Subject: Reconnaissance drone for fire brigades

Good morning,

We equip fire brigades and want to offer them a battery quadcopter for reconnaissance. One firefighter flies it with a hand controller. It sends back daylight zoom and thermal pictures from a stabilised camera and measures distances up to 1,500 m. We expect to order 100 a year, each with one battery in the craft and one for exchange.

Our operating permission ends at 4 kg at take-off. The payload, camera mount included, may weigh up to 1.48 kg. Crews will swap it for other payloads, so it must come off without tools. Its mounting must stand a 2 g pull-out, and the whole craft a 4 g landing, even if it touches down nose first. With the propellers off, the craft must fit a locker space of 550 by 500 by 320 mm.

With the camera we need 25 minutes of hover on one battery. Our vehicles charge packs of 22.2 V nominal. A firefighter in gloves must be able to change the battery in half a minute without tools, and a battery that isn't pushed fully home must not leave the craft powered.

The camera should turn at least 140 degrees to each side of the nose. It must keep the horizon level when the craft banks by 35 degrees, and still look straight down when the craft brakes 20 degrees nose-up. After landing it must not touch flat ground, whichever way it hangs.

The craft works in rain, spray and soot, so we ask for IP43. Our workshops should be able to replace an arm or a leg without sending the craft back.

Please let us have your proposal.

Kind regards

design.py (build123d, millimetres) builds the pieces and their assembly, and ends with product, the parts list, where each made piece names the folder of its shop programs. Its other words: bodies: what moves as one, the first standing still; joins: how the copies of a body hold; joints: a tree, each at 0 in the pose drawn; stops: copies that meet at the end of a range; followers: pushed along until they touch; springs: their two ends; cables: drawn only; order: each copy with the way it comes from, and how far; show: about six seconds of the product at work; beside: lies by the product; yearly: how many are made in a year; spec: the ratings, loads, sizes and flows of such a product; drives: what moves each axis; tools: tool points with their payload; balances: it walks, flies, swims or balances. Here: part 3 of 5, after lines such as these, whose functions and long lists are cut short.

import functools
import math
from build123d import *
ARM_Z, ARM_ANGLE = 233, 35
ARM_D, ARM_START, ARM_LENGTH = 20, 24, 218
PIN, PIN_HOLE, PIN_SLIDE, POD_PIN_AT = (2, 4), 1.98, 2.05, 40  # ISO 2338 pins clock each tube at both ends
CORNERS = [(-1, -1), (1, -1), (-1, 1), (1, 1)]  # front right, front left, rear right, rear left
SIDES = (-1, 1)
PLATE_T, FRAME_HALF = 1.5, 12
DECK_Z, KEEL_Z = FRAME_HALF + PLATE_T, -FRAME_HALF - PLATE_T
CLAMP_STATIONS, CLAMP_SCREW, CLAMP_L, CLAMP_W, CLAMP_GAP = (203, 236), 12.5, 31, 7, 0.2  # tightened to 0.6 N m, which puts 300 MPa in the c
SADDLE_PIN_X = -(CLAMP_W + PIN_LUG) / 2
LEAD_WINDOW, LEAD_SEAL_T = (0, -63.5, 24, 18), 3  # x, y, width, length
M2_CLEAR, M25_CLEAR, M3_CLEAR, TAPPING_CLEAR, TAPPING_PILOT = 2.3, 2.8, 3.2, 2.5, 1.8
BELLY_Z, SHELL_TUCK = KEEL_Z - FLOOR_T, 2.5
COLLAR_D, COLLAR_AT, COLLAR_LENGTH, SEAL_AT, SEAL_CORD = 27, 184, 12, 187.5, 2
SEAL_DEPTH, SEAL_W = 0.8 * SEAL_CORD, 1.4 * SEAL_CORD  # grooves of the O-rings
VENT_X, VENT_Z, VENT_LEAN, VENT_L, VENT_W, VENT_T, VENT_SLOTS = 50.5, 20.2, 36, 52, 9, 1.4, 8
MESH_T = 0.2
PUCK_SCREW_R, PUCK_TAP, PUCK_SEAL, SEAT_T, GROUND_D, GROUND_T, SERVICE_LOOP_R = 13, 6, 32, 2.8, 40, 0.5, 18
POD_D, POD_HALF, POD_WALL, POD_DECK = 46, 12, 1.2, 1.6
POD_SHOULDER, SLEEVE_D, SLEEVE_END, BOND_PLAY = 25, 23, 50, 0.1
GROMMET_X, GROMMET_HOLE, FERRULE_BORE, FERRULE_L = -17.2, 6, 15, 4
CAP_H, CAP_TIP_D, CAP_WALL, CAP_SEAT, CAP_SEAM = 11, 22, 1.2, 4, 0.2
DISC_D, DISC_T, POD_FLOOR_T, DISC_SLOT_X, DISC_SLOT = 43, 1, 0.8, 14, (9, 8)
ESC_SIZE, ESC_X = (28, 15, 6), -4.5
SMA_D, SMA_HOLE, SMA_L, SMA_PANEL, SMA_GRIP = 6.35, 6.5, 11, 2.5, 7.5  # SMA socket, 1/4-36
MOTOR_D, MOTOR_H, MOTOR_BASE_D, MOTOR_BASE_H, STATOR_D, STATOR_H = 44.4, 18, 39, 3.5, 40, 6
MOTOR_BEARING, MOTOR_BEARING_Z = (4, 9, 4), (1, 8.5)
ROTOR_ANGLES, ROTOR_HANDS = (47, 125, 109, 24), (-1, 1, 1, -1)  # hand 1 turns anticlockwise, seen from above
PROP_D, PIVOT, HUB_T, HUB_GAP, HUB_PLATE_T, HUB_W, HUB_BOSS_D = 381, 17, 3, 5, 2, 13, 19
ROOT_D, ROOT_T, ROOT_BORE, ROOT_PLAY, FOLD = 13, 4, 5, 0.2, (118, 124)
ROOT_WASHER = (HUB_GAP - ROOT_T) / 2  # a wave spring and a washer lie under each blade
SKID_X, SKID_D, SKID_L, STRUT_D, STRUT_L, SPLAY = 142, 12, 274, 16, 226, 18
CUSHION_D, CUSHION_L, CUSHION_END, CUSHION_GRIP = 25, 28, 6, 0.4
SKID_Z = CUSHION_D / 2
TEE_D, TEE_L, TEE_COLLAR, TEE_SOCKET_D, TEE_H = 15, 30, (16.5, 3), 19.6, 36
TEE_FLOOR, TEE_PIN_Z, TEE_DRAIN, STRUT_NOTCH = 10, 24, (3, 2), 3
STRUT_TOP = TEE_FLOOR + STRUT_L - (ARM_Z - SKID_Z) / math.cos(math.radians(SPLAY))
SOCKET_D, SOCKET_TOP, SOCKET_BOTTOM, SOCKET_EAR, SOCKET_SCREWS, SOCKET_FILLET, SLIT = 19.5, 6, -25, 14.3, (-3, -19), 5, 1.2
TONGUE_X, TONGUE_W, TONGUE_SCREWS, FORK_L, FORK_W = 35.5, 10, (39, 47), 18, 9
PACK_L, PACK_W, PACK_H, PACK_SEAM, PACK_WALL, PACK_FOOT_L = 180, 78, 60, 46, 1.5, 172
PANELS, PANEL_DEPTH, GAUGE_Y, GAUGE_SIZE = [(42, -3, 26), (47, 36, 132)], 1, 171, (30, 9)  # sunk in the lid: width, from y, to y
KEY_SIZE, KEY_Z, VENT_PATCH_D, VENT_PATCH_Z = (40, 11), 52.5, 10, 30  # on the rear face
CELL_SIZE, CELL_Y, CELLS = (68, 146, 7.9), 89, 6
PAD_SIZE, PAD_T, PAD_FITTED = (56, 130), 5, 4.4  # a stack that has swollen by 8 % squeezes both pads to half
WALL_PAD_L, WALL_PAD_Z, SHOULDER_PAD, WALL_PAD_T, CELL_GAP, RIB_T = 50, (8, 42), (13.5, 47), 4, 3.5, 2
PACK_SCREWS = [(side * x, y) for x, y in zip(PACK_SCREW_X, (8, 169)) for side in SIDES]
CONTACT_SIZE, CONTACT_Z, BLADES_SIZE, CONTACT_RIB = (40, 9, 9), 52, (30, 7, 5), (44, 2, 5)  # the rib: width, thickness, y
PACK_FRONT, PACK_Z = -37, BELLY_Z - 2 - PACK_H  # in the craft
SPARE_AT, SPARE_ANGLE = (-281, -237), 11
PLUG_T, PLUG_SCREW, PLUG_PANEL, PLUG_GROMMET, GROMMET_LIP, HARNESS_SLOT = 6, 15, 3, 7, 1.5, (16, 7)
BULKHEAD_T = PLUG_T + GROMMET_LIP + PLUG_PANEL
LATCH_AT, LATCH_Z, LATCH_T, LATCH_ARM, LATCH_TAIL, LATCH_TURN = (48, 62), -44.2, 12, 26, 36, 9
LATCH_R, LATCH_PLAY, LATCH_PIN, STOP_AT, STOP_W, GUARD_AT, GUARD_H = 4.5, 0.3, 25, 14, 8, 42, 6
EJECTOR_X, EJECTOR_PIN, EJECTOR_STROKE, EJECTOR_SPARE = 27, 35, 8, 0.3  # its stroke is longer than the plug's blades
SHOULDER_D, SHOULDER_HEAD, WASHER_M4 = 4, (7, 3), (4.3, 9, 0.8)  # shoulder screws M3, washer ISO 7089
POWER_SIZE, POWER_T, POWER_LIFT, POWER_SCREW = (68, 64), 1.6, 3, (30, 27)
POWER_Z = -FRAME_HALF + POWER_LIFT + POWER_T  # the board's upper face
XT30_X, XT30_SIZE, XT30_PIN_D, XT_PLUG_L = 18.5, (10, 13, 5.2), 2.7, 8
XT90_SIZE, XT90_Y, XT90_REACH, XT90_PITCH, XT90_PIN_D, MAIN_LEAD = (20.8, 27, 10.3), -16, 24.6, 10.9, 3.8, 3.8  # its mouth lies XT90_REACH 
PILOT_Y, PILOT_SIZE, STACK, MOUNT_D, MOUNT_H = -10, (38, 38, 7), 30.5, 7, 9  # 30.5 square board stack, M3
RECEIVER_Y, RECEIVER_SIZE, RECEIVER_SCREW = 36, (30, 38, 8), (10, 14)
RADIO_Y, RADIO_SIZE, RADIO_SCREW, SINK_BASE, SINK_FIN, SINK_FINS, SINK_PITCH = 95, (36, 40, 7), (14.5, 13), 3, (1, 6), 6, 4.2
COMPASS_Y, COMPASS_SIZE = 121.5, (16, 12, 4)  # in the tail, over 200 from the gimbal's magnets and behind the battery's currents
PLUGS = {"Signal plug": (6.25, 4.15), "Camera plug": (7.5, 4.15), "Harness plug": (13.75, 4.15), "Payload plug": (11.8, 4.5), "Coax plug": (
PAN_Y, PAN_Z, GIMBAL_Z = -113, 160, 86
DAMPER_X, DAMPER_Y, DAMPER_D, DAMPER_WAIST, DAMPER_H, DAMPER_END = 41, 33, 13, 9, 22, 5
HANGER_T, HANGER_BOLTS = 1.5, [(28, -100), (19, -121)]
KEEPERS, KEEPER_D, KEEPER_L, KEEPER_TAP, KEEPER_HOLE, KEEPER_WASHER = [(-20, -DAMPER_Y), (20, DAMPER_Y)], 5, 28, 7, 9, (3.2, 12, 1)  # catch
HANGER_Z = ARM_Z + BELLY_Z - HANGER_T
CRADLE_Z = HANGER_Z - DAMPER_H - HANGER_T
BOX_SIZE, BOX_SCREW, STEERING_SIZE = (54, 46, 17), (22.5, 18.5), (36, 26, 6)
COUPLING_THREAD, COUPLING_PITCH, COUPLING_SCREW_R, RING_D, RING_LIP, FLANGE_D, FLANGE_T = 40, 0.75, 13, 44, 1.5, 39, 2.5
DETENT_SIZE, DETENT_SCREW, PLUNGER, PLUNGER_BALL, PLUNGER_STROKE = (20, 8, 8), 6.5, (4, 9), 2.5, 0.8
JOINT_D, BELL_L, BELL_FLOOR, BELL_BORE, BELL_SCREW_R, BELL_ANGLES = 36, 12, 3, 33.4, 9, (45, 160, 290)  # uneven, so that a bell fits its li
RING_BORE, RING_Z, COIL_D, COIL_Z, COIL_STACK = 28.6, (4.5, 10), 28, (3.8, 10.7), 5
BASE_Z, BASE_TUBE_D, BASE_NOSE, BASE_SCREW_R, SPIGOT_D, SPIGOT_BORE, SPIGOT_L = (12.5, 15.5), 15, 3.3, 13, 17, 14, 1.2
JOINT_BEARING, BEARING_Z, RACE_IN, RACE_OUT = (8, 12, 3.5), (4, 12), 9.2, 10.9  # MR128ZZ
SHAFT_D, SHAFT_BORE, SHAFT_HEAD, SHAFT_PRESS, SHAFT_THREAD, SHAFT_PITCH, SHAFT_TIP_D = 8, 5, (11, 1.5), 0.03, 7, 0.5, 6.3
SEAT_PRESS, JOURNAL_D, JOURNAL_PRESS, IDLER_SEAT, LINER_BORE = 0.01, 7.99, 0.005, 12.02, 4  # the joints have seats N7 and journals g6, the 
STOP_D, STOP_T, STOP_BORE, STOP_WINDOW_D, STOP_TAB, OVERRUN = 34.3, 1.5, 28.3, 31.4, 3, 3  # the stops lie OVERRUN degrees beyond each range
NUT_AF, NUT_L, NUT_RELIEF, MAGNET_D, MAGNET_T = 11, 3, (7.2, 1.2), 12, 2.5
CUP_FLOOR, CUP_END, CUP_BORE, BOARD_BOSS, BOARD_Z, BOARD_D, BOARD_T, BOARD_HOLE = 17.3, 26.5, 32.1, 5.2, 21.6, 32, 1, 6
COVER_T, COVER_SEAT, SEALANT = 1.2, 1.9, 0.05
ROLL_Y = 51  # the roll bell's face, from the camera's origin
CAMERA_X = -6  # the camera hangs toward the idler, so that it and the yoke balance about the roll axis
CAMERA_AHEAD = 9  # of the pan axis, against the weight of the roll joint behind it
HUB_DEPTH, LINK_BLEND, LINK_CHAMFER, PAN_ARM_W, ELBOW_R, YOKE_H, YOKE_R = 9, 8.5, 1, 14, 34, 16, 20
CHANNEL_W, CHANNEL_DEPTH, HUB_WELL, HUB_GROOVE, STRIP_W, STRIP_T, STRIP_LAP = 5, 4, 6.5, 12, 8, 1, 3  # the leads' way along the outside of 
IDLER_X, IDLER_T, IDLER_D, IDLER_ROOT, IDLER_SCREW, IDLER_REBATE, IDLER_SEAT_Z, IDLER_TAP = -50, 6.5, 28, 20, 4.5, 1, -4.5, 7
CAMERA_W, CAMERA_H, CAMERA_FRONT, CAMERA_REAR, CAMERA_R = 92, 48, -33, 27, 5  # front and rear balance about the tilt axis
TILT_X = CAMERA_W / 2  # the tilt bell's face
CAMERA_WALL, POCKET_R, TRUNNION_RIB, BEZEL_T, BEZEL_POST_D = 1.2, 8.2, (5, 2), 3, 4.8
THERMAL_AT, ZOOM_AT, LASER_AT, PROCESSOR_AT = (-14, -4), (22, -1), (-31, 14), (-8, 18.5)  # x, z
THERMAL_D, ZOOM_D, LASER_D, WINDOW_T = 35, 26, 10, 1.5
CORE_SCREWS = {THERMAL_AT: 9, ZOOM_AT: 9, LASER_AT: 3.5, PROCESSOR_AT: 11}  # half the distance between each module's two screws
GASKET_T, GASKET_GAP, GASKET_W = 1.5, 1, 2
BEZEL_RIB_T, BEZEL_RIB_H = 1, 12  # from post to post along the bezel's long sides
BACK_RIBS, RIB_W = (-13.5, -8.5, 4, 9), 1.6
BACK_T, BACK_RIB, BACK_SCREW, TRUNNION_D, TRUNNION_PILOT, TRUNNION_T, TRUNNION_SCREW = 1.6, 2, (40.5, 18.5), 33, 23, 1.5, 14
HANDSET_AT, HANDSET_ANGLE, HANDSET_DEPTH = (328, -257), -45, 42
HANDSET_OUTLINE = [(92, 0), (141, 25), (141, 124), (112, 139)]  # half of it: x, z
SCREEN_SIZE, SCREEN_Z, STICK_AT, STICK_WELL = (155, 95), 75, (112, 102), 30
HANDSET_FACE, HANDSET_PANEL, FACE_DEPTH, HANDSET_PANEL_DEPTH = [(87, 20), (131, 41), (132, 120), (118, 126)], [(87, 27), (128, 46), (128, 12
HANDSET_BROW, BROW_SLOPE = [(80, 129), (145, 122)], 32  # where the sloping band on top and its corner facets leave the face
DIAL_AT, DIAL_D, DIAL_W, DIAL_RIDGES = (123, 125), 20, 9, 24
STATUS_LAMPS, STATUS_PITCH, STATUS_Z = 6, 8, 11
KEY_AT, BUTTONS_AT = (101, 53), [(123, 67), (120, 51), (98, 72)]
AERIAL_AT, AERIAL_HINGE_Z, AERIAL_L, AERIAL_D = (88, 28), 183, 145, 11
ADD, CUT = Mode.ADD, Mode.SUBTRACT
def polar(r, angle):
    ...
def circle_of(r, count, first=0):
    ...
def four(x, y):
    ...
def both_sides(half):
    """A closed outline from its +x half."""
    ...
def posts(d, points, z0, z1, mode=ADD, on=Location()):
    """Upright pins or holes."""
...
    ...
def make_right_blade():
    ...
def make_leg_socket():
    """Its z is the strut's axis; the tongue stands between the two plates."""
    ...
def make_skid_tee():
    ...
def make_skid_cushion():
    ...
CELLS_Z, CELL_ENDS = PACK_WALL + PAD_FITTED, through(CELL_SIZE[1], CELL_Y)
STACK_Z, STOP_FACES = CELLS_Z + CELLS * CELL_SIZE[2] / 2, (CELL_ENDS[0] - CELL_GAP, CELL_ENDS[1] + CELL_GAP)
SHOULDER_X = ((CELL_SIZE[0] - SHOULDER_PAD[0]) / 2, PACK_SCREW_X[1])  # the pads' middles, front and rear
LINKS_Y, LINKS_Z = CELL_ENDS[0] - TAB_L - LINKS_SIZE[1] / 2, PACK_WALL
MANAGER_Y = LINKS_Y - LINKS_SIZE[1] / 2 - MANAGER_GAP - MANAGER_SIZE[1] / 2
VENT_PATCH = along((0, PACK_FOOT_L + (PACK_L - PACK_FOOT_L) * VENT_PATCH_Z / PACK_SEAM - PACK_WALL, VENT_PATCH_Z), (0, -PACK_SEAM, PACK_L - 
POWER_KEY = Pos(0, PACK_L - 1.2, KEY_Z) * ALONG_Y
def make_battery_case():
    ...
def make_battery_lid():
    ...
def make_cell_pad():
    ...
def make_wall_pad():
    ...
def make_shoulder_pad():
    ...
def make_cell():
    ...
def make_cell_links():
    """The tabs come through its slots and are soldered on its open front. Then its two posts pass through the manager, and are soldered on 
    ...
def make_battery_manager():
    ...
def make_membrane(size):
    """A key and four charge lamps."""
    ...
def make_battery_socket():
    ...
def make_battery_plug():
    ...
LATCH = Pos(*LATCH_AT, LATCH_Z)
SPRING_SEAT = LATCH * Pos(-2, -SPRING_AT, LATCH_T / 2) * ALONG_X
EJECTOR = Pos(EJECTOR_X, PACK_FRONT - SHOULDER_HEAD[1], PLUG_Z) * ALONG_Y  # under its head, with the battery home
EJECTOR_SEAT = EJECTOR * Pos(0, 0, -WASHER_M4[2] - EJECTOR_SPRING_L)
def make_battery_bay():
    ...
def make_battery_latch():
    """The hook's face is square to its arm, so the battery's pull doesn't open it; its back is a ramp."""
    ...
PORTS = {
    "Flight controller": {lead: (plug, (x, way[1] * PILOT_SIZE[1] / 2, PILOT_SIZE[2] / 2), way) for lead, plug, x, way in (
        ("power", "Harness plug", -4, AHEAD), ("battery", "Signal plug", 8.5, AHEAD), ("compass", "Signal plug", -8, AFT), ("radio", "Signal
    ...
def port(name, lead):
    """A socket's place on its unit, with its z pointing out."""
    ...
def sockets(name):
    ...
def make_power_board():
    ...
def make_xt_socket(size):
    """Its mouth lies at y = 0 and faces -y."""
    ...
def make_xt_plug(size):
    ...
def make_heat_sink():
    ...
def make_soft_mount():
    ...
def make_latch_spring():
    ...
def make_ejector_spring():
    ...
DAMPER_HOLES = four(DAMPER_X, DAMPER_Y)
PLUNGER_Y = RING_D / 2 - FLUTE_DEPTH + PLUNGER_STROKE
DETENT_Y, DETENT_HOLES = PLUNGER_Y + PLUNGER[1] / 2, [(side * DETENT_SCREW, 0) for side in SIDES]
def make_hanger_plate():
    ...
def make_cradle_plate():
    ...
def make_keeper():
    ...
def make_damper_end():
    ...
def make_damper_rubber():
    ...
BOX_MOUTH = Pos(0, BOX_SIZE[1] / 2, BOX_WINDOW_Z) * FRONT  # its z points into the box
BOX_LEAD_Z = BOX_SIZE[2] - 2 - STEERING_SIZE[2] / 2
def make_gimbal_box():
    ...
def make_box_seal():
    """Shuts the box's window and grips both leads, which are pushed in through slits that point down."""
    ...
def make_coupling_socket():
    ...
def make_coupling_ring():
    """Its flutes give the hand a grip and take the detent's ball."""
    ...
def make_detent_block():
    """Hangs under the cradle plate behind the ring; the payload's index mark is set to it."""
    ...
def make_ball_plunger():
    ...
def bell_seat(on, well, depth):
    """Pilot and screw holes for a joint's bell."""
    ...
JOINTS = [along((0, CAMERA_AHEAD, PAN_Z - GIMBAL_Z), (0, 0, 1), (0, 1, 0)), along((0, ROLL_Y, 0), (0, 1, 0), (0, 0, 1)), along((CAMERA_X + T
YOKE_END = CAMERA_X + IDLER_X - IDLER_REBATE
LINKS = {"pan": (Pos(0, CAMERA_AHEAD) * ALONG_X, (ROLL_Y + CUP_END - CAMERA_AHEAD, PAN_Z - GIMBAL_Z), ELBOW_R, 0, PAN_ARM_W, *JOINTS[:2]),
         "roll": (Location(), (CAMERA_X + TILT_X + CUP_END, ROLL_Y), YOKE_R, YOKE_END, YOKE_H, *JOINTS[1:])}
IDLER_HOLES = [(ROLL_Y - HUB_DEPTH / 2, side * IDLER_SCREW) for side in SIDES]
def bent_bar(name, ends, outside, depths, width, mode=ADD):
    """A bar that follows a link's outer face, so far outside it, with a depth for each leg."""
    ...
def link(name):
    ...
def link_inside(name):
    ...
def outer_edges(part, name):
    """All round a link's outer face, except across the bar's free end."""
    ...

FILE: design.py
@functools.cache
def make_roll_yoke():
    with BuildPart() as yoke:
        link("roll")
        chamfer(outer_edges(yoke, "roll"), LINK_CHAMFER)
        link_inside("roll")
        posts(2.5, IDLER_HOLES, YOKE_END, YOKE_END + IDLER_TAP, CUT, ALONG_X)
    return yoke.part


def strip(name):
    """Bedded in sealant over a link's channel. Its ends fit round bell and cover, and its tongue runs on under both."""
    *_, bell, cup = LINKS[name]
    ends = (JOINT_D / 2 - STRIP_LAP,) * 2
    with BuildPart() as lid:
        bent_bar(name, ends, STRIP_T, (STRIP_T, STRIP_T), STRIP_W)
        posts(JOINT_D + 2 * SEALANT, [(0, 0)], -1, BELL_L, CUT, bell)
        posts(JOINT_D - 2 * LINK_CHAMFER + 2 * SEALANT, [(0, 0)], CUP_END - 1, CUP_END + 2 * COVER_T, CUT, cup)
        bent_bar(name, ends, 0, (STRIP_T, STRIP_T), CHANNEL_W - 4 * SEALANT)
    return lid.part


@functools.cache
def make_pan_strip():
    return strip("pan")


@functools.cache
def make_yoke_strip():
    return strip("roll")


@functools.cache
def make_idler_arm():
    """Its z runs along the tilt axis toward the camera, and its x toward the yoke."""
    width = JOINT_BEARING[2]
    x, y = polar(IDLER_D / 2, math.degrees(math.atan2(IDLER_ROOT / 2, ROLL_Y) + math.acos(IDLER_D / 2 / math.hypot(ROLL_Y, IDLER_ROOT / 2))))  # where its flanks leave the round
    with BuildPart() as arm:
        with BuildSketch(Plane.XY.offset(-IDLER_T)) as outline:
            with BuildLine():
                ThreePointArc((x, y), (-IDLER_D / 2, 0), (x, -y))
                Polyline((x, -y), (ROLL_Y, -IDLER_ROOT / 2), (ROLL_Y, IDLER_ROOT / 2), (x, y))
            make_face()
            fillet(outline.vertices().group_by(Axis.X)[-1], 3)
        extrude(amount=IDLER_T)
        chamfer(arm.edges().group_by(Axis.Z)[0], LINK_CHAMFER)
        block((ROLL_Y - HUB_DEPTH, ROLL_Y), through(IDLER_D, 0), (-IDLER_REBATE, 0), CUT)  # takes the yoke's end
        turned([(0, 0), (IDLER_SEAT + 0.6, 0), (IDLER_SEAT, -0.3), (IDLER_SEAT, -width), (RACE_OUT, -width), (RACE_OUT, -IDLER_T), (0, -IDLER_T)], CUT)
        posts(M25_CLEAR, IDLER_HOLES, -IDLER_T, 0, CUT)
        posts(5, IDLER_HOLES, -IDLER_T, IDLER_SEAT_Z, CUT)
    return arm.part


WINDOWS = {THERMAL_AT: THERMAL_D, ZOOM_AT: ZOOM_D, LASER_AT: LASER_D}
CORE_HOLES = [(x + side * half, z) for (x, z), half in CORE_SCREWS.items() for side in SIDES]
TRUNNION_HOLES = [(-TRUNNION_SCREW, 0), (TRUNNION_SCREW, 0)]
CASE_RIM = -CAMERA_FRONT - BEZEL_T - GASKET_GAP  # ahead of the tilt axis


@functools.cache
def make_camera_case():
    """One piece of aluminium: the sensors and the processor stand on its ribbed back, and all five walls shed their 7 W."""
    side, (width, high), back = CAMERA_W / 2, TRUNNION_RIB, -CAMERA_REAR - BACK_T
    wall, foot = CAMERA_WALL - side, width / 2 + math.sqrt(high * (2 * POCKET_R - high))
    with BuildPart() as case:
        pad(CAMERA_W, CAMERA_H, CAMERA_R, back, CASE_RIM, on=FRONT)
        for z in BACK_RIBS:
            block(through(CAMERA_W, 0), through(RIB_W, z), (back - BACK_RIB, back), on=FRONT)
        with BuildSketch(Plane.XZ.offset(-CAMERA_REAR)) as pocket:
            RectangleRounded(CAMERA_W - 2 * CAMERA_WALL, CAMERA_H - 2 * CAMERA_WALL, POCKET_R)
            with BuildLine():  # a rib takes the trunnion's screws
                RadiusArc((wall, foot), (wall + high, width / 2), -POCKET_R)
                Line((wall + high, width / 2), (wall + high, -width / 2))
                RadiusArc((wall + high, -width / 2), (wall, -foot), -POCKET_R)
                Line((wall, -foot), (wall, foot))
            make_face(mode=CUT)
        extrude(pocket.sketch, CAMERA_REAR + CASE_RIM, dir=AHEAD, mode=CUT)
        bell_seat(Pos(TILT_X, 0) * ALONG_X, CAMERA_WALL, CAMERA_WALL)
        posts(TRUNNION_PILOT + 0.1, [(0, 0)], -side, wall + high, CUT, ALONG_X)
        posts(2, TRUNNION_HOLES, -side, wall + high, CUT, ALONG_X)
        posts(M2_CLEAR, CORE_HOLES, back, -CAMERA_REAR, CUT, FRONT)
        posts(TAPPING_CLEAR, four(*BACK_SCREW), back, -CAMERA_REAR, CUT, FRONT)
    return case.part


@functools.cache
def make_camera_bezel():
    """Holds the three windows. Its posts find the case's corners and are screwed down on its back, which sets the gasket's squeeze. Two ribs keep it flat on the gasket."""
    face, width, height = -CAMERA_FRONT, CAMERA_W - 2 * GASKET_W, CAMERA_H - 2 * GASKET_W
    with BuildPart() as bezel:
        pad(CAMERA_W, CAMERA_H, CAMERA_R, face - BEZEL_T, face - 1, on=FRONT)
        chamfer(bezel.edges().group_by(Axis.Y)[0], 1)
        for (x, z), d in WINDOWS.items():
            turned([(0, face - 1.5), (d + 2.4, face - 1.5), (d + 2.4, face - 0.3), (d + 1.8, face), (0, face)], on=FRONT * Pos(x, z))
            turned([(0, face - BEZEL_T), (d - 3, face - BEZEL_T), (d - 3, face - 2), (d + 0.2, face - 2), (d + 0.2, face), (0, face)], CUT, FRONT * Pos(x, z))
        with BuildSketch(Plane.XZ.offset(face - BEZEL_T)) as ribs:
            RectangleRounded(width, height, POCKET_R)
            RectangleRounded(width - 2 * BEZEL_RIB_T, height - 2 * BEZEL_RIB_T, POCKET_R - BEZEL_RIB_T, mode=CUT)
            Rectangle(2 * BACK_SCREW[0], height, mode=Mode.INTERSECT)
        extrude(ribs.sketch, BEZEL_RIB_H, dir=AFT)
        posts(BEZEL_POST_D, four(*BACK_SCREW), -CAMERA_REAR, face - BEZEL_T, on=FRONT)
        chamfer(bezel.edges().group_by(Axis.Y)[-1], 0.4)
        posts(TAPPING_PILOT, four(*BACK_SCREW), -CAMERA_REAR, 6.5 - CAMERA_REAR, CUT, FRONT)
    return bezel.part


@functools.cache
def make_camera_gasket():
    with BuildPart() as gasket:
        pad(CAMERA_W, CAMERA_H, CAMERA_R, 0, GASKET_T)
        pad(CAMERA_W - 2 * GASKET_W, CAMERA_H - 2 * GASKET_W, CAMERA_R, 0, GASKET_T, CUT)
    return gasket.part


@functools.cache
def make_camera_core(name, at, size, barrel):
    """A bought module that stands on the camera's back, in heat paste: a box with a lens barrel."""
    length = CAMERA_REAR - CAMERA_FRONT - BEZEL_T - 0.3
    with BuildPart() as core:
        pad(*size[:2], 1.5, 0, size[2])
        sockets(name)
        if barrel:
            posts(barrel, [(0, 0)], size[2], length)
            turned([(0, length - 2), (barrel - 6, length - 1.5), (barrel - 3, length), (0, length)], CUT)
        posts(2, [(side * CORE_SCREWS[at], 0) for side in SIDES], 0, 4, CUT)
    return core.part


@functools.cache
def make_disc(d, t):
    with BuildPart() as disc:
        posts(d, [(0, 0)], 0, t)
    return disc.part


@functools.cache
def make_trunnion():
    """Closes the camera's side and runs in the idler bearing. Its z points away from the camera."""
    shoulder = -IDLER_X - CAMERA_W / 2
    seat, end, fit = shoulder + JOINT_BEARING[2], shoulder + IDLER_T, SHAFT_D + JOURNAL_PRESS
    with BuildPart() as trunnion:
        turned([(0, -CAMERA_WALL), (TRUNNION_PILOT - 0.6, -CAMERA_WALL), (TRUNNION_PILOT, 0.3 - CAMERA_WALL), (TRUNNION_PILOT, 0), (TRUNNION_D, 0), (TRUNNION_D, TRUNNION_T), (RACE_IN, TRUNNION_T), (RACE_IN, shoulder),
                (fit, shoulder), (fit, seat), (JOURNAL_D - 0.1, seat + 0.3), (JOURNAL_D - 0.1, end - 0.5), (JOURNAL_D - 1.1, end), (0, end)])
        posts(M2_CLEAR, TRUNNION_HOLES, 0, TRUNNION_T, CUT)
    return trunnion.part


# Hand controller, bought complete

HANDSET_TOP = HANDSET_OUTLINE[-1][1]
STICKS, KEYS = [(side * STICK_AT[0], STICK_AT[1]) for side in SIDES], [(side * KEY_AT[0], KEY_AT[1]) for side in SIDES]
BUTTONS = [(side * x, z) for side in SIDES for x, z in BUTTONS_AT]


@functools.cache
def make_controller_case():
    with BuildPart() as case:
        prism(both_sides(HANDSET_OUTLINE), 9, -HANDSET_DEPTH, 0, on=FRONT)
        chamfer(case.edges().group_by(Axis.Y)[0], 5)
        fillet(case.edges().group_by(Axis.Y)[-1], 7)
        with BuildSketch(Plane.XZ) as brow:
            Polygon(*both_sides([*HANDSET_BROW, (HANDSET_BROW[-1][0], 2 * HANDSET_TOP)]), align=None)
        extrude(brow.sketch, 2 * HANDSET_DEPTH, dir=(0, *polar(1, BROW_SLOPE)), mode=CUT)
        with BuildSketch(Plane.XZ) as face:
            Polygon(*both_sides(HANDSET_FACE), align=None)
            fillet(face.vertices(), 5)
        extrude(face.sketch, FACE_DEPTH, dir=AFT, taper=55, mode=CUT)
        for side in SIDES:
            prism([(side * x, z) for x, z in HANDSET_PANEL], 3, -HANDSET_PANEL_DEPTH, 0, CUT, FRONT)
        pad(SCREEN_SIZE[0], SCREEN_SIZE[1], 3, -3.5, 0, CUT, FRONT * Pos(0, SCREEN_Z))
        for k in range(STATUS_LAMPS):
            pad(5, 2.4, 1, -0.6, 0, CUT, FRONT * Pos((k - (STATUS_LAMPS - 1) / 2) * STATUS_PITCH, STATUS_Z))
        for x, z in STICKS:
            turned([(0, -HANDSET_PANEL_DEPTH), (STICK_WELL + 6, -HANDSET_PANEL_DEPTH), (STICK_WELL + 3, 1), (0, 1)], on=FRONT * Pos(x, z))
            turned([(0, -9), (STICK_WELL - 10, -9), (STICK_WELL, 1), (0, 1)], CUT, FRONT * Pos(x, z))
        for side in SIDES:
            pad(40, 78, 14, -HANDSET_DEPTH - 16, -HANDSET_DEPTH + 1, on=FRONT * Pos(side * 112, 72))  # grips
            ridges = [polar(DIAL_D / 2 - 0.7 * (k % 2), 180 * k / DIAL_RIDGES) for k in range(2 * DIAL_RIDGES)]
            prism(ridges, 0, *through(DIAL_W, -AERIAL_AT[1]), on=FRONT * Pos(side * DIAL_AT[0], DIAL_AT[1]))  # thumb dials on the shoulders
            fork = Pos(side * AERIAL_AT[0], AERIAL_AT[1])
            turned([(0, HANDSET_TOP - 1), (AERIAL_D + 1, HANDSET_TOP - 1), (AERIAL_D, AERIAL_HINGE_Z + 4), (0, AERIAL_HINGE_Z + 4)], on=fork)
            block((-2.1, 2.1), (-AERIAL_D, AERIAL_D), (AERIAL_HINGE_Z - 4.5, AERIAL_HINGE_Z + 5), CUT, fork)
            posts(2.5, [(0, AERIAL_HINGE_Z)], -3, 3, on=fork * ALONG_X)
    return case.part


@functools.cache
def make_controller_screen():
    with BuildPart() as screen:
        pad(*SCREEN_SIZE, 3, 0, 1.5)
    return screen.part


@functools.cache
def make_controller_stick():
    with BuildPart() as stick:
        turned([(0, 0), (16, 0), (13, 4), (4, 6), (4, 17), (9, 18), (9, 26), (7, 27), (0, 27)])
    return stick.part

@functools.cache
def make_controller_button(width, height):
    with BuildPart() as button:
        pad(width, height, height / 2 - 0.1, 0, 2.5)
        chamfer(button.edges().group_by(Axis.Z)[-1], 0.6)
    return button.part


@functools.cache
def make_controller_aerial():
    """Its origin is its hinge."""
    with BuildPart() as aerial:
        turned([(0, 7.5), (AERIAL_D, 7.5), (AERIAL_D - 1, 30), (AERIAL_D - 5, AERIAL_L), (0, AERIAL_L)])
        fillet(aerial.edges().group_by(Axis.Z)[-1], 2)
        pad(8, 12, 3.9, -2, 2, on=Pos(0, 0, 2) * ALONG_X)
        block((-2, 2), (-4, 4), (2, 8))
        posts(2.6, [(0, 0)], -2, 2, CUT, ALONG_X)
    return aerial.part


# Standard parts

HEADS = {("ISO7380", 3): (5.7, 1.65), ("ISO7380", 2.5): (4.7, 1.4), ("ISO7045", 2): (4, 1.6), ("TAPPING", 2.2): (4.2, 1.8), ("ISO4762", 3): (5.5, 3), ("ISO4762", 2.5): (4.5, 2.5)}


@functools.cache
def make_screw(standard, d, length):
    head, high = HEADS[standard, d]
    with BuildPart() as screw:
        tip = [(0.4, -length), (d, 0.8 * d - length)] if standard == "TAPPING" else [(0.77 * d, -length), (d, 0.12 * d - length)]
        crown = [(head, 0.9 * high), (0.9 * head, high)] if standard == "ISO4762" else [(head, 0.2 * high), (0.9 * head, 0.45 * high), (0.55 * head, high)]
        turned([(0, -length), *tip, (d, 0), (head, 0), *crown, (0, high)])
        if standard in ("ISO7380", "ISO4762"):
            hexagon(0.65 * d, 0.4 * high, high, CUT)
        else:
            for turn in (0, 90):
                block((-0.9, 0.9), (-0.25, 0.25), (0.4 * high, high), CUT, Rot(0, 0, turn))
    return screw.part


@functools.cache
def make_flanged_screw(length):
    with BuildPart() as screw:
        add(make_screw("ISO7380", 3, length))
        turned([(0, 0), (6.9, 0), (6.9, 0.4), (5, 0.6), (0, 0.6)])
    return screw.part


@functools.cache
def make_nut(d, across, high):
    with BuildPart() as nut:
        hexagon(across, 0, high)
        posts(d, [(0, 0)], 0, high, CUT)
    return nut.part


@functools.cache
def make_bearing_inner():
    return make_ring(JOINT_BEARING[0], RACE_IN + 0.4, JOINT_BEARING[2])


@functools.cache
def make_bearing_outer():
    _, outside, width = JOINT_BEARING
    with BuildPart() as ring:
        turned([(RACE_OUT, 0), (outside, 0), (outside, width), (RACE_OUT, width), (RACE_OUT, width - 0.3), (RACE_IN + 0.6, width - 0.3), (RACE_IN + 0.6, 0.3), (RACE_OUT, 0.3)])
    return ring.part


@functools.cache
def make_insert(d):
    with BuildPart() as insert:
        turned([(d, 0), (d + 1, 0), (d + 1, -4), (d, -4)])
    return insert.part


@functools.cache
def make_o_ring(bore):
    with BuildPart() as ring:
        Torus(bore / 2 + SEAL_CORD / 2, SEAL_CORD / 2)
    return ring.part


@functools.cache
def make_shoulder_screw(length, thread):
    head, high = SHOULDER_HEAD
    with BuildPart() as screw:
        turned([(0, -length - thread), (3, -length - thread), (3, -length), (SHOULDER_D, -length), (SHOULDER_D, 0), (head, 0), (head, high), (0, high)])
        hexagon(2, high / 2, high, CUT)
    return screw.part


@functools.cache
def make_pin():
    d, length = PIN
    with BuildPart() as dowel:
        turned([(0, 0), (d - 0.4, 0), (d, 0.2), (d, length - 0.2), (d - 0.4, length), (0, length)])
    return dowel.part


# Where every copy stands

def spread(frames, points, z, turn=Location()):
    return [frame * Pos(x, y, z) * turn for frame in frames for x, y in points]


CRAFT, PAN_AXIS, GIMBAL = Pos(0, 0, ARM_Z), Pos(0, PAN_Y), Pos(0, PAN_Y - CAMERA_AHEAD, GIMBAL_Z)
PODS = [CRAFT * arm for arm in ARMS]
MOTORS = spread(PODS, [(0, 0)], POD_HALF)
ROTORS = [Pos(motor.position) * Rot(0, 0, angle) for motor, angle in zip(MOTORS, ROTOR_ANGLES)]
HUBS = spread(ROTORS, [(0, 0)], MOTOR_H)
ROOTS = [hub * Rot(0, 0, turn) * Pos(PIVOT, 0, HUB_T + HUB_GAP - ROOT_T / 2) for hub in HUBS for turn in (180, 0)]
HIPS = [CRAFT * leg * UNSPLAY.inverse() for leg in LEGS]
TEES = [Pos(side * SKID_X, 0, SKID_Z) * leg * Rot(0, -SPLAY, 0) for side, leg in zip(SIDES, LEGS)]
PACKS = [CRAFT * Pos(0, PACK_FRONT, PACK_Z), Pos(*SPARE_AT) * Rot(0, 0, SPARE_ANGLE)]
WALL_PADS = [along((i * CELL_SIZE[0] / 2, CELL_Y + j * CELL_SIZE[1] / 4, sum(WALL_PAD_Z) / 2), (i, 0, 0), AFT) for i, j in CORNERS]
SHOULDER_PADS = [Pos(side * x, y, STACK_Z) * way for x, y, way in zip(SHOULDER_X, CELL_ENDS, (FRONT, ALONG_Y)) for side in SIDES]
PLUG_HOLES = [(side * PLUG_SCREW, CONTACT_Z) for side in SIDES]
ARM_SOCKETS = [CRAFT * Pos(i * XT30_X, j * POWER_SIZE[1] / 2, POWER_Z + XT30_SIZE[2] / 2) * Rot(0, 0, 90 + 90 * j) for i, j in CORNERS]
MAIN_SOCKET = CRAFT * Pos(0, XT90_Y - XT90_REACH, POWER_Z + XT90_SIZE[2] / 2)
BOX, STEERING_Z = PAN_AXIS * Pos(0, 0, CRADLE_Z + HANGER_T), CRADLE_Z + HANGER_T + BOX_LEAD_Z - STEERING_SIZE[2] / 2
PIVOT_FRAMES = [GIMBAL * joint for joint in JOINTS]
CAMERA = GIMBAL * Pos(CAMERA_X, 0)
IDLER, TRUNNION = CAMERA * Pos(IDLER_X, 0) * ALONG_X, CAMERA * along((-CAMERA_W / 2, 0, 0), (-1, 0, 0), (0, 1, 0))
BEARINGS = [frame * Pos(0, 0, z) for frame in PIVOT_FRAMES for z in BEARING_Z] + [IDLER * Pos(0, 0, -JOINT_BEARING[2])]
BACK, PANES = CAMERA * FRONT * Pos(0, 0, -CAMERA_REAR), CAMERA * FRONT * Pos(0, 0, -CAMERA_FRONT - 2)
HANDSET = Pos(*HANDSET_AT) * Rot(0, 0, HANDSET_ANGLE)

PLACES = {
    "Canopy": [CRAFT],
    "Lower shell": [CRAFT],
    "Vent grille": [CRAFT * vent for vent in VENTS],
    "Vent mesh": [CRAFT * vent * Pos(0, 0, -VENT_T - MESH_T) for vent in VENTS],
    "Shell insert": spread([CRAFT], POST_HOLES, -FRAME_HALF, DOWN),
    "Shell screw": spread([CRAFT], POST_HOLES, BELLY_Z, DOWN),
    "Puck antenna": [CRAFT * puck for puck in PUCKS],
    "Ground plane": [CRAFT * puck * Pos(0, 0, -SEAT_T - GROUND_T) for puck in PUCKS],
    "Puck screw": spread([CRAFT * puck for puck in PUCKS], circle_of(PUCK_SCREW_R, 3), -SEAT_T - GROUND_T, DOWN),
    "Puck seal": [CRAFT * puck * Pos(0, 0, -SEAL_DEPTH / 2) for puck in PUCKS],
    "Lower plate": [CRAFT * Pos(0, 0, KEEL_Z)],
    "Lead seal": [CRAFT * Pos(0, 0, -FRAME_HALF)],
    "Upper plate": [CRAFT * Pos(0, 0, FRAME_HALF)],
    "Clamp saddle": [CRAFT * clamp * Rot(0, 0, turn) * DOWN for clamp, turn in zip(CLAMPS, (180, 0) * len(ARMS))],  # the lugs face each other
    "Clamp cap": [CRAFT * clamp for clamp in CLAMPS],
    "Saddle screw": spread([CRAFT], CLAMP_HOLES, KEEL_Z, DOWN),
    "Clamp screw": spread([CRAFT], CLAMP_HOLES, DECK_Z),
    "Frame spacer": spread([CRAFT], SPACER_HOLES, -FRAME_HALF),
    "Spacer screw": spread([CRAFT], SPACER_HOLES, DECK_Z),
    "Arm tube": [pod * Pos(ARM_START, 0) * ALONG_X for pod in PODS],
    "Arm ferrule": [pod * Pos(ARM_START + ARM_LENGTH, 0) * ALONG_X for pod in PODS],
    "Arm seal": [pod * Pos(SEAL_AT, 0) * ALONG_X for pod in PODS],
    "Pod pin": spread(PODS, [(POD_PIN_AT, 0)], -SLEEVE_D / 2),
    "Saddle pin": spread(PODS, [(CLAMP_STATIONS[1] + SADDLE_PIN_X, 0)], -FRAME_HALF),
    "Motor pod": PODS,
    "Pod grommet": spread(PODS, [(GROMMET_X, 0)], POD_HALF),
    "Lamp cap": spread(PODS[:2], [(0, 0)], -POD_HALF),
    "Antenna cap": spread(PODS[2:], [(0, 0)], -POD_HALF),
    "Lamp board": spread(PODS[:2], [(0, 0)], -POD_HALF - POD_FLOOR_T, DOWN),
    "Pod floor": spread(PODS, [(0, 0)], -POD_HALF - POD_FLOOR_T),
    "Cap screw": spread(PODS, POD_HOLES, -POD_HALF - CAP_SEAT, DOWN),
    "Speed controller": spread(PODS, [(ESC_X, 0)], -POD_HALF),
    "Antenna socket": spread(PODS[2:], [(0, 0)], SMA_PANEL - POD_HALF - CAP_H),
    "Antenna nut": spread(PODS[2:], [(0, 0)], -POD_HALF - CAP_H, DOWN),
    "Rod antenna": spread(PODS[2:], [(0, 0)], -POD_HALF - CAP_H - 1.6),
    "Motor base": MOTORS,
    "Motor stator": MOTORS,
    "Motor bearing": [motor * Pos(0, 0, z) for motor in MOTORS for z in MOTOR_BEARING_Z],
    "Motor bell": ROTORS,
    "Motor magnet ring": spread(ROTORS, [(0, 0)], MOTOR_BASE_H + 0.5),
    "Motor screw": spread(MOTORS, MOTOR_HOLES, -POD_DECK, DOWN),
    "Hub": HUBS,
    "Hub plate": spread(HUBS, [(0, 0)], HUB_T + HUB_GAP),
    "Hub screw": spread(HUBS, PROP_HOLES, HUB_T + HUB_GAP + HUB_PLATE_T),
    "Blade screw": spread(HUBS, PIVOTS, HUB_T + HUB_GAP + HUB_PLATE_T),
    "Blade washer": spread(HUBS, PIVOTS, HUB_T + ROOT_WASHER),
    "Blade spring": spread(HUBS, PIVOTS, HUB_T),
    "Left blade": [root for k, root in enumerate(ROOTS) if ROTOR_HANDS[k // 2] > 0],
    "Right blade": [root for k, root in enumerate(ROOTS) if ROTOR_HANDS[k // 2] < 0],
    "Leg socket": HIPS,
    "Tongue screw": spread([CRAFT], TONGUE_HOLES, KEEL_Z, DOWN) + spread([CRAFT], TONGUE_HOLES, DECK_Z),
    "Socket screw": spread([hip * FRONT for hip in HIPS], [(SOCKET_EAR, z) for z in SOCKET_SCREWS], TONGUE_W / 2),
    "Leg strut": spread(TEES, [(0, 0)], TEE_FLOOR),
    "Skid tee": TEES,
    "Socket pin": spread([hip * FRONT for hip in HIPS], [(0, STRUT_TOP - STRUT_NOTCH)], SOCKET_D / 2 - PIN[1]),
    "Tee pin": spread([tee * FRONT for tee in TEES], [(0, TEE_PIN_Z)], TEE_SOCKET_D / 2 - PIN[1]),
    "Skid": [Pos(side * SKID_X, -SKID_L / 2, SKID_Z) * ALONG_Y for side in SIDES],
    "Skid cushion": [along((i * SKID_X, j * (SKID_L / 2 - CUSHION_L + CUSHION_END), SKID_Z), (0, j, 0)) for i in SIDES for j in SIDES],
    "Battery bay": [CRAFT],
    "Bay insert": spread([CRAFT], SPACER_HOLES + BAY_HOLES + [LATCH_AT], BELLY_Z),
    "Bay screw": spread([CRAFT], BAY_HOLES, -FRAME_HALF),
    "Battery plug": [PACKS[0] * Pos(0, 0, CONTACT_Z)],
    "Plug grommet": spread([PACKS[0] * FRONT], PLUG_HOLES, BULKHEAD_T),
    "Plug screw": spread([PACKS[0] * FRONT], PLUG_HOLES, BULKHEAD_T + GROMMET_LIP),
    "Ejector": [CRAFT * EJECTOR],
    "Ejector washer": [CRAFT * EJECTOR * DOWN],
    "Ejector nut": spread([CRAFT * EJECTOR], [(0, 0)], -EJECTOR_PIN, DOWN),
    "Ejector spring": [CRAFT * EJECTOR_SEAT],
    "Battery latch": [CRAFT * LATCH],
    "Latch pivot": spread([CRAFT * LATCH], [(0, 0)], -LATCH_PLAY, DOWN),
    "Latch spring": [CRAFT * SPRING_SEAT],
    "Battery case": PACKS,
    "Battery lid": PACKS,
    "Battery screw": spread(PACKS, PACK_SCREWS, PACK_SEAM + 3),
    "Cell": [pack * Pos(0, CELL_Y, CELLS_Z + k * CELL_SIZE[2]) for pack in PACKS for k in range(CELLS)],
    "Cell pad": [pack * Pos(0, CELL_Y, z) for pack in PACKS for z in (CELLS_Z - PAD_T, CELLS_Z + CELLS * CELL_SIZE[2])],
    "Wall pad": [pack * place for pack in PACKS for place in WALL_PADS],
    "Shoulder pad": [pack * place for pack in PACKS for place in SHOULDER_PADS],
    "Cell links": spread(PACKS, [(0, LINKS_Y)], LINKS_Z),
    "Battery manager": spread(PACKS, [(0, MANAGER_Y)], LINKS_Z),
    "Battery socket": spread(PACKS, [(0, 0)], CONTACT_Z),
    "Battery gauge": spread(PACKS, [(0, GAUGE_Y)], PACK_H - 1.2),
    "Power key": [pack * POWER_KEY for pack in PACKS],
    "Battery vent": [pack * VENT_PATCH for pack in PACKS],
    "Power board": [CRAFT * Pos(0, 0, POWER_Z - POWER_T)],
    "Board spacer": spread([CRAFT], four(*POWER_SCREW), -FRAME_HALF),
    "Board screw": spread([CRAFT], four(*POWER_SCREW), KEEL_Z, DOWN),
    "Lock nut": spread([CRAFT], four(*POWER_SCREW), POWER_Z) + spread([CRAFT], HANGER_HOLES, -FRAME_HALF),
    "Arm socket": ARM_SOCKETS,
    "Arm plug": ARM_SOCKETS,
    "Main socket": [MAIN_SOCKET],
    "Main plug": [MAIN_SOCKET],
    "Flight controller": [CRAFT * Pos(0, PILOT_Y, DECK_Z + MOUNT_H)],
    "Soft mount": spread([CRAFT], STACK_HOLES, DECK_Z),
    "Mount screw": spread([CRAFT], STACK_HOLES, FRAME_HALF, DOWN),
    "Stack screw": spread([CRAFT], STACK_HOLES, DECK_Z + MOUNT_H + PILOT_SIZE[2]),
    "Positioning receiver": [CRAFT * Pos(0, RECEIVER_Y, DECK_Z)],
    "Receiver screw": spread([CRAFT], RECEIVER_HOLES, FRAME_HALF, DOWN),
    "Radio": [CRAFT * Pos(0, RADIO_Y, -FRAME_HALF)],
    "Heat sink": [CRAFT * Pos(0, RADIO_Y, RADIO_SIZE[2] - FRAME_HALF)],
    "Radio screw": spread([CRAFT], RADIO_HOLES, KEEL_Z, DOWN),
    "Compass": [CRAFT * Pos(0, COMPASS_Y, -FRAME_HALF)],
    "Hanger plate": [PAN_AXIS * Pos(0, 0, HANGER_Z)],
    "Hanger screw": spread([CRAFT], HANGER_HOLES, BELLY_Z - HANGER_T, DOWN),
    "Cradle plate": [PAN_AXIS * Pos(0, 0, CRADLE_Z)],
    "Damper": spread([PAN_AXIS], DAMPER_HOLES, HANGER_Z - DAMPER_H),
    "Damper end": spread([PAN_AXIS], DAMPER_HOLES, HANGER_Z - DAMPER_H) + spread([PAN_AXIS], DAMPER_HOLES, HANGER_Z, DOWN),
    "Damper screw": spread([PAN_AXIS], DAMPER_HOLES, CRADLE_Z, DOWN) + spread([PAN_AXIS], DAMPER_HOLES, HANGER_Z + HANGER_T),
    "Keeper": spread([PAN_AXIS], KEEPERS, HANGER_Z - KEEPER_L),
    "Keeper washer": spread([PAN_AXIS], KEEPERS, HANGER_Z - KEEPER_L, DOWN),
    "Keeper screw": spread([PAN_AXIS], KEEPERS, HANGER_Z - KEEPER_L - KEEPER_WASHER[2], DOWN) + spread([PAN_AXIS], KEEPERS, HANGER_Z + HANGER_T),
    "Gimbal box": [BOX],
    "Box seal": [BOX * BOX_MOUTH * Pos(0, 0, -LEAD_SEAL_T)],
    "Gimbal controller": [PAN_AXIS * Pos(0, 0, STEERING_Z)],
    "Box screw": spread([PAN_AXIS], four(*BOX_SCREW), CRADLE_Z, DOWN),
    "Coupling socket": [PIVOT_FRAMES[0] * Pos(0, 0, CUP_END)],
    "Coupling screw": spread([PAN_AXIS], circle_of(COUPLING_SCREW_R, 4, 45), CRADLE_Z + HANGER_T),
    "Coupling ring": [PIVOT_FRAMES[0] * Pos(0, 0, CUP_END - FLANGE_T - RING_LIP)],
    "Detent block": [PAN_AXIS * Pos(0, DETENT_Y, CRADLE_Z)],
    "Detent screw": spread([PAN_AXIS * Pos(0, DETENT_Y)], DETENT_HOLES, CRADLE_Z + HANGER_T),
    "Ball plunger": [PAN_AXIS * Pos(0, PLUNGER_Y, CRADLE_Z - DETENT_SIZE[2] / 2) * FRONT],
    "Spring contacts": spread(PIVOT_FRAMES[:1], [(0, 0)], CUP_END + COVER_T),
    "Contact pads": spread(PIVOT_FRAMES[:1], [(0, 0)], CUP_END + COVER_T, DOWN),
    "Pan cup": PIVOT_FRAMES[:1],
    "Pan cover": spread(PIVOT_FRAMES[:1], [(0, 0)], CUP_END),
    "Joint cover": spread(PIVOT_FRAMES[1:], [(0, 0)], CUP_END),
    "Joint bell": PIVOT_FRAMES,
    "Joint base": PIVOT_FRAMES,
    "Joint shaft": PIVOT_FRAMES,
    "Shaft liner": spread(PIVOT_FRAMES, [(0, 0)], -SHAFT_HEAD[1]),
    "Phase liner": spread(PIVOT_FRAMES, [PHASE_HOLE], BELL_L),
    "Joint stator": PIVOT_FRAMES,
    "Joint rotor": spread(PIVOT_FRAMES, [(0, 0)], RING_Z[0]),
    "Pan stop": [PIVOT_FRAMES[0] * Pos(0, 0, BELL_L - STOP_T)],
    "Roll stop": [PIVOT_FRAMES[1] * Pos(0, 0, BELL_L - STOP_T)],
    "Tilt stop": [PIVOT_FRAMES[2] * Pos(0, 0, BELL_L - STOP_T)],
    "Stop dowel": spread(PIVOT_FRAMES, [DOWEL_AT], BASE_Z[1]),
    "Preload spring": spread(PIVOT_FRAMES, [(0, 0)], BELL_FLOOR),
    "Bearing inner ring": BEARINGS,
    "Bearing outer ring": BEARINGS,
    "Shaft nut": spread(PIVOT_FRAMES, [(0, 0)], BASE_Z[1]),
    "Encoder magnet": spread(PIVOT_FRAMES, [(0, 0)], BASE_Z[1] + NUT_L),
    "Joint board": spread(PIVOT_FRAMES, [(0, 0)], BOARD_Z + BOARD_T, DOWN),
    "Link screw": spread(PIVOT_FRAMES[:2], BELL_HOLES, -HUB_DEPTH, DOWN),
    "Bell screw": spread(PIVOT_FRAMES[2:], BELL_HOLES, -CAMERA_WALL, DOWN),
    "Base screw": spread(PIVOT_FRAMES, SHORT_HOLES, CUP_FLOOR),
    "Cover screw": spread(PIVOT_FRAMES, LONG_HOLES, CUP_END - COVER_SEAT),
    "Pan arm": [GIMBAL],
    "Roll yoke": [GIMBAL],
    "Pan strip": [GIMBAL],
    "Yoke strip": [GIMBAL],
    "Idler arm": [IDLER],
    "Idler screw": spread([IDLER], IDLER_HOLES, IDLER_SEAT_Z, DOWN),
    "Trunnion": [TRUNNION],
    "Trunnion screw": spread([TRUNNION], TRUNNION_HOLES, TRUNNION_T),
    "Camera case": [CAMERA],
    "Camera bezel": [CAMERA],
    "Camera gasket": [CAMERA * FRONT * Pos(0, 0, CASE_RIM + GASKET_GAP - GASKET_T)],
    "Back screw": spread([BACK], four(*BACK_SCREW), -BACK_T, DOWN),
    "Thermal camera": [BACK * Pos(*THERMAL_AT)],
    "Zoom camera": [BACK * Pos(*ZOOM_AT)],
    "Rangefinder": [BACK * Pos(*LASER_AT)],
    "Video processor": [BACK * Pos(*PROCESSOR_AT)],
    "Core screw": spread([BACK], CORE_HOLES, -BACK_T, DOWN),
    "Thermal window": [PANES * Pos(*THERMAL_AT)],
    "Zoom window": [PANES * Pos(*ZOOM_AT)],
    "Laser window": [PANES * Pos(*LASER_AT)],
    "Controller case": [HANDSET],
    "Controller screen": spread([HANDSET * FRONT], [(0, SCREEN_Z)], -3.5),
    "Controller stick": spread([HANDSET * FRONT], STICKS, -9),
    "Controller key": spread([HANDSET * FRONT], KEYS, -HANDSET_PANEL_DEPTH),
    "Controller button": spread([HANDSET * FRONT], BUTTONS, -HANDSET_PANEL_DEPTH),
    "Controller aerial": spread([HANDSET], [(side * AERIAL_AT[0], AERIAL_AT[1]) for side in SIDES], AERIAL_HINGE_Z),
}
PLUGGED = {plug: [(name, lead) for name, leads in PORTS.items() for lead in leads if leads[lead][0] == plug] for plug in PLUGS}
PLACES.update({plug: [PLACES[name][0] * port(name, lead) for name, lead in ports] for plug, ports in PLUGGED.items()})

if __name__ == "__main__":
    assembly = Compound(children=[
        *[place * make_canopy() for place in PLACES["Canopy"]],  # Canopy
        *[place * make_lower_shell() for place in PLACES["Lower shell"]],  # Lower shell
        *[place * make_vent_grille() for place in PLACES["Vent grille"]],  # Vent grille
        *[place * make_vent_mesh() for place in PLACES["Vent mesh"]],  # Vent mesh
        *[place * make_insert(2.5) for place in PLACES["Shell insert"]],  # Shell insert
        *[place * make_screw("ISO7380", 2.5, 8) for place in PLACES["Shell screw"]],  # Shell screw
        *[place * make_puck_antenna() for place in PLACES["Puck antenna"]],  # Puck antenna
        *[place * make_ground_plane() for place in PLACES["Ground plane"]],  # Ground plane
        *[place * make_screw("ISO7380", 2.5, 8) for place in PLACES["Puck screw"]],  # Puck screw
        *[place * make_o_ring(PUCK_SEAL) for place in PLACES["Puck seal"]],  # Puck seal
        *[place * make_lower_plate() for place in PLACES["Lower plate"]],  # Lower plate
        *[place * make_lead_seal() for place in PLACES["Lead seal"]],  # Lead seal
        *[place * make_upper_plate() for place in PLACES["Upper plate"]],  # Upper plate
        *[place * make_clamp_saddle() for place in PLACES["Clamp saddle"]],  # Clamp saddle
        *[place * make_clamp_cap() for place in PLACES["Clamp cap"]],  # Clamp cap
        *[place * make_screw("ISO7380", 3, 6) for place in PLACES["Saddle screw"]],  # Saddle screw
        *[place * make_flanged_screw(18) for place in PLACES["Clamp screw"]],  # Clamp screw
        *[place * make_frame_spacer() for place in PLACES["Frame spacer"]],  # Frame spacer
        *[place * make_screw("ISO7380", 3, 6) for place in PLACES["Spacer screw"]],  # Spacer screw
        *[place * make_tube(ARM_D, ARM_LENGTH, (POD_PIN_AT - ARM_START, CLAMP_STATIONS[1] + SADDLE_PIN_X - ARM_START)) for place in PLACES["Arm tube"]],  # Arm tube
        *[place * make_arm_ferrule() for place in PLACES["Arm ferrule"]],  # Arm ferrule
        *[place * make_o_ring(ARM_D) for place in PLACES["Arm seal"]],  # Arm seal
        *[place * make_pin() for place in PLACES["Pod pin"]],  # Pod pin
        *[place * make_pin() for place in PLACES["Saddle pin"]],  # Saddle pin
        *[place * make_motor_pod() for place in PLACES["Motor pod"]],  # Motor pod
        *[place * make_grommet(GROMMET_HOLE, POD_DECK) for place in PLACES["Pod grommet"]],  # Pod grommet
        *[place * make_lamp_cap() for place in PLACES["Lamp cap"]],  # Lamp cap
        *[place * make_antenna_cap() for place in PLACES["Antenna cap"]],  # Antenna cap
        *[place * make_lamp_board() for place in PLACES["Lamp board"]],  # Lamp board
        *[place * make_pod_floor() for place in PLACES["Pod floor"]],  # Pod floor
        *[place * make_screw("ISO7045", 2, 8) for place in PLACES["Cap screw"]],  # Cap screw
        *[place * make_module("Speed controller", ESC_SIZE) for place in PLACES["Speed controller"]],  # Speed controller
        *[place * make_antenna_socket() for place in PLACES["Antenna socket"]],  # Antenna socket
        *[place * make_nut(SMA_D, 8, 1.6) for place in PLACES["Antenna nut"]],  # Antenna nut
        *[place * make_rod_antenna() for place in PLACES["Rod antenna"]],  # Rod antenna
        *[place * make_motor_base() for place in PLACES["Motor base"]],  # Motor base
        *[place * make_motor_stator() for place in PLACES["Motor stator"]],  # Motor stator
        *[place * make_ring(MOTOR_BEARING[0] + 0.06, *MOTOR_BEARING[1:]) for place in PLACES["Motor bearing"]],  # Motor bearing
        *[place * make_motor_bell() for place in PLACES["Motor bell"]],  # Motor bell
        *[place * make_ring(STATOR_D + 0.6, MOTOR_D, MOTOR_H - MOTOR_BASE_H - 5.5) for place in PLACES["Motor magnet ring"]],  # Motor magnet ring
        *[place * make_screw("ISO7380", 3, 5) for place in PLACES["Motor screw"]],  # Motor screw
        *[place * make_hub() for place in PLACES["Hub"]],  # Hub
        *[place * make_hub_plate() for place in PLACES["Hub plate"]],  # Hub plate
        *[place * make_screw("ISO7380", 3, 14) for place in PLACES["Hub screw"]],  # Hub screw
        *[place * make_screw("ISO4762", 3, 10) for place in PLACES["Blade screw"]],  # Blade screw
        *[place * make_ring(ROOT_BORE, 10, ROOT_WASHER) for place in PLACES["Blade washer"]],  # Blade washer
        *[place * make_ring(ROOT_BORE, 10, ROOT_WASHER) for place in PLACES["Blade spring"]],  # Blade spring

        *[place * make_left_blade() for place in PLACES["Left blade"]],  # Left blade
        *[place * make_right_blade() for place in PLACES["Right blade"]],  # Right blade
        *[place * make_leg_socket() for place in PLACES["Leg socket"]],  # Leg socket
        *[place * make_screw("ISO7380", 3, 8) for place in PLACES["Tongue screw"]],  # Tongue screw
        *[place * make_screw("ISO7380", 3, 10) for place in PLACES["Socket screw"]],  # Socket screw
        *[place * make_tube(STRUT_D, STRUT_L, (TEE_PIN_Z - TEE_FLOOR,), STRUT_NOTCH) for place in PLACES["Leg strut"]],  # Leg strut
        *[place * make_skid_tee() for place in PLACES["Skid tee"]],  # Skid tee
        *[place * make_pin() for place in PLACES["Socket pin"]],  # Socket pin
        *[place * make_pin() for place in PLACES["Tee pin"]],  # Tee pin
        *[place * make_tube(SKID_D, SKID_L) for place in PLACES["Skid"]],  # Skid
        *[place * make_skid_cushion() for place in PLACES["Skid cushion"]],  # Skid cushion
        *[place * make_battery_bay() for place in PLACES["Battery bay"]],  # Battery bay
        *[place * make_insert(3) for place in PLACES["Bay insert"]],  # Bay insert
        *[place * make_screw("ISO7380", 3, 8) for place in PLACES["Bay screw"]],  # Bay screw
        *[place * make_battery_plug() for place in PLACES["Battery plug"]],  # Battery plug
        *[place * make_grommet(PLUG_GROMMET, PLUG_PANEL) for place in PLACES["Plug grommet"]],  # Plug grommet
        *[place * make_shoulder_screw(PLUG_PANEL + 2 * GROMMET_LIP, 4) for place in PLACES["Plug screw"]],  # Plug screw
        *[place * make_shoulder_screw(EJECTOR_PIN, 6) for place in PLACES["Ejector"]],  # Ejector
        *[place * make_ring(*WASHER_M4) for place in PLACES["Ejector washer"]],  # Ejector washer
        *[place * make_nut(3, 5.5, 4) for place in PLACES["Ejector nut"]],  # Ejector nut
        *[place * make_ejector_spring() for place in PLACES["Ejector spring"]],  # Ejector spring
        *[place * make_battery_latch() for place in PLACES["Battery latch"]],  # Battery latch
        *[place * make_shoulder_screw(LATCH_PIN, 4) for place in PLACES["Latch pivot"]],  # Latch pivot
        *[place * make_latch_spring() for place in PLACES["Latch spring"]],  # Latch spring
        *[place * make_battery_case() for place in PLACES["Battery case"]],  # Battery case
        *[place * make_battery_lid() for place in PLACES["Battery lid"]],  # Battery lid
        *[place * make_screw("TAPPING", 2.2, 9.5) for place in PLACES["Battery screw"]],  # Battery screw
        *[place * make_cell() for place in PLACES["Cell"]],  # Cell
        *[place * make_cell_pad() for place in PLACES["Cell pad"]],  # Cell pad
        *[place * make_wall_pad() for place in PLACES["Wall pad"]],  # Wall pad
        *[place * make_shoulder_pad() for place in PLACES["Shoulder pad"]],  # Shoulder pad
        *[place * make_cell_links() for place in PLACES["Cell links"]],  # Cell links
        *[place * make_battery_manager() for place in PLACES["Battery manager"]],  # Battery manager
        *[place * make_battery_socket() for place in PLACES["Battery socket"]],  # Battery socket
        *[place * make_membrane(GAUGE_SIZE) for place in PLACES["Battery gauge"]],  # Battery gauge
        *[place * make_membrane(KEY_SIZE) for place in PLACES["Power key"]],  # Power key
        *[place * make_disc(VENT_PATCH_D, MESH_T) for place in PLACES["Battery vent"]],  # Battery vent
        *[place * make_power_board() for place in PLACES["Power board"]],  # Power board
        *[place * make_ring(M3_CLEAR, 6, POWER_LIFT) for place in PLACES["Board spacer"]],  # Board spacer
        *[place * make_screw("ISO7380", 3, 12) for place in PLACES["Board screw"]],  # Board screw
        *[place * make_nut(3, 5.5, 4) for place in PLACES["Lock nut"]],  # Lock nut
        *[place * make_xt_socket(XT30_SIZE) for place in PLACES["Arm socket"]],  # Arm socket
        *[place * make_xt_plug(XT30_SIZE) for place in PLACES["Arm plug"]],  # Arm plug
        *[place * make_xt_socket(XT90_SIZE) for place in PLACES["Main socket"]],  # Main socket
        *[place * make_xt_plug(XT90_SIZE) for place in PLACES["Main plug"]],  # Main plug
        *[place * make_module("Flight controller", PILOT_SIZE, tuple(four(STACK / 2, STACK / 2)), M3_CLEAR, PILOT_SIZE[2]) for place in PLACES["Flight controller"]],  # Flight controller
        *[place * make_soft_mount() for place in PLACES["Soft mount"]],  # Soft mount
        *[place * make_screw("ISO7380", 3, 5) for place in PLACES["Mount screw"]],  # Mount screw
        *[place * make_screw("ISO7380", 3, 10) for place in PLACES["Stack screw"]],  # Stack screw
        *[place * make_module("Positioning receiver", RECEIVER_SIZE, tuple(four(*RECEIVER_SCREW)), 2.5, 5) for place in PLACES["Positioning receiver"]],  # Positioning receiver
        *[place * make_screw("ISO7380", 2.5, 5) for place in PLACES["Receiver screw"]],  # Receiver screw
        *[place * make_module("Radio", RADIO_SIZE, tuple(four(*RADIO_SCREW)), M25_CLEAR, RADIO_SIZE[2]) for place in PLACES["Radio"]],  # Radio
        *[place * make_heat_sink() for place in PLACES["Heat sink"]],  # Heat sink
        *[place * make_screw("ISO7380", 2.5, 12) for place in PLACES["Radio screw"]],  # Radio screw
        *[place * make_module("Compass", COMPASS_SIZE) for place in PLACES["Compass"]],  # Compass
        *[place * make_hanger_plate() for place in PLACES["Hanger plate"]],  # Hanger plate
        *[place * make_screw("ISO7380", 3, 10) for place in PLACES["Hanger screw"]],  # Hanger screw
        *[place * make_cradle_plate() for place in PLACES["Cradle plate"]],  # Cradle plate
        *[place * make_damper_rubber() for place in PLACES["Damper"]],  # Damper
        *[place * make_damper_end() for place in PLACES["Damper end"]],  # Damper end
        *[place * make_screw("ISO7380", 3, 6) for place in PLACES["Damper screw"]],  # Damper screw
        *[place * make_keeper() for place in PLACES["Keeper"]],  # Keeper
        *[place * make_ring(*KEEPER_WASHER) for place in PLACES["Keeper washer"]],  # Keeper washer
        *[place * make_screw("ISO7380", 3, 6) for place in PLACES["Keeper screw"]],  # Keeper screw
        *[place * make_gimbal_box() for place in PLACES["Gimbal box"]],  # Gimbal box
        *[place * make_box_seal() for place in PLACES["Box seal"]],  # Box seal
        *[place * make_module("Gimbal controller", STEERING_SIZE) for place in PLACES["Gimbal controller"]],  # Gimbal controller
        *[place * make_screw("TAPPING", 2.2, 6.5) for place in PLACES["Box screw"]],  # Box screw
        *[place * make_coupling_socket() for place in PLACES["Coupling socket"]],  # Coupling socket
        *[place * make_screw("ISO7380", 2.5, 5) for place in PLACES["Coupling screw"]],  # Coupling screw
        *[place * make_coupling_ring() for place in PLACES["Coupling ring"]],  # Coupling ring
        *[place * make_detent_block() for place in PLACES["Detent block"]],  # Detent block
        *[place * make_screw("ISO7380", 2.5, 8) for place in PLACES["Detent screw"]],  # Detent screw
        *[place * make_ball_plunger() for place in PLACES["Ball plunger"]],  # Ball plunger
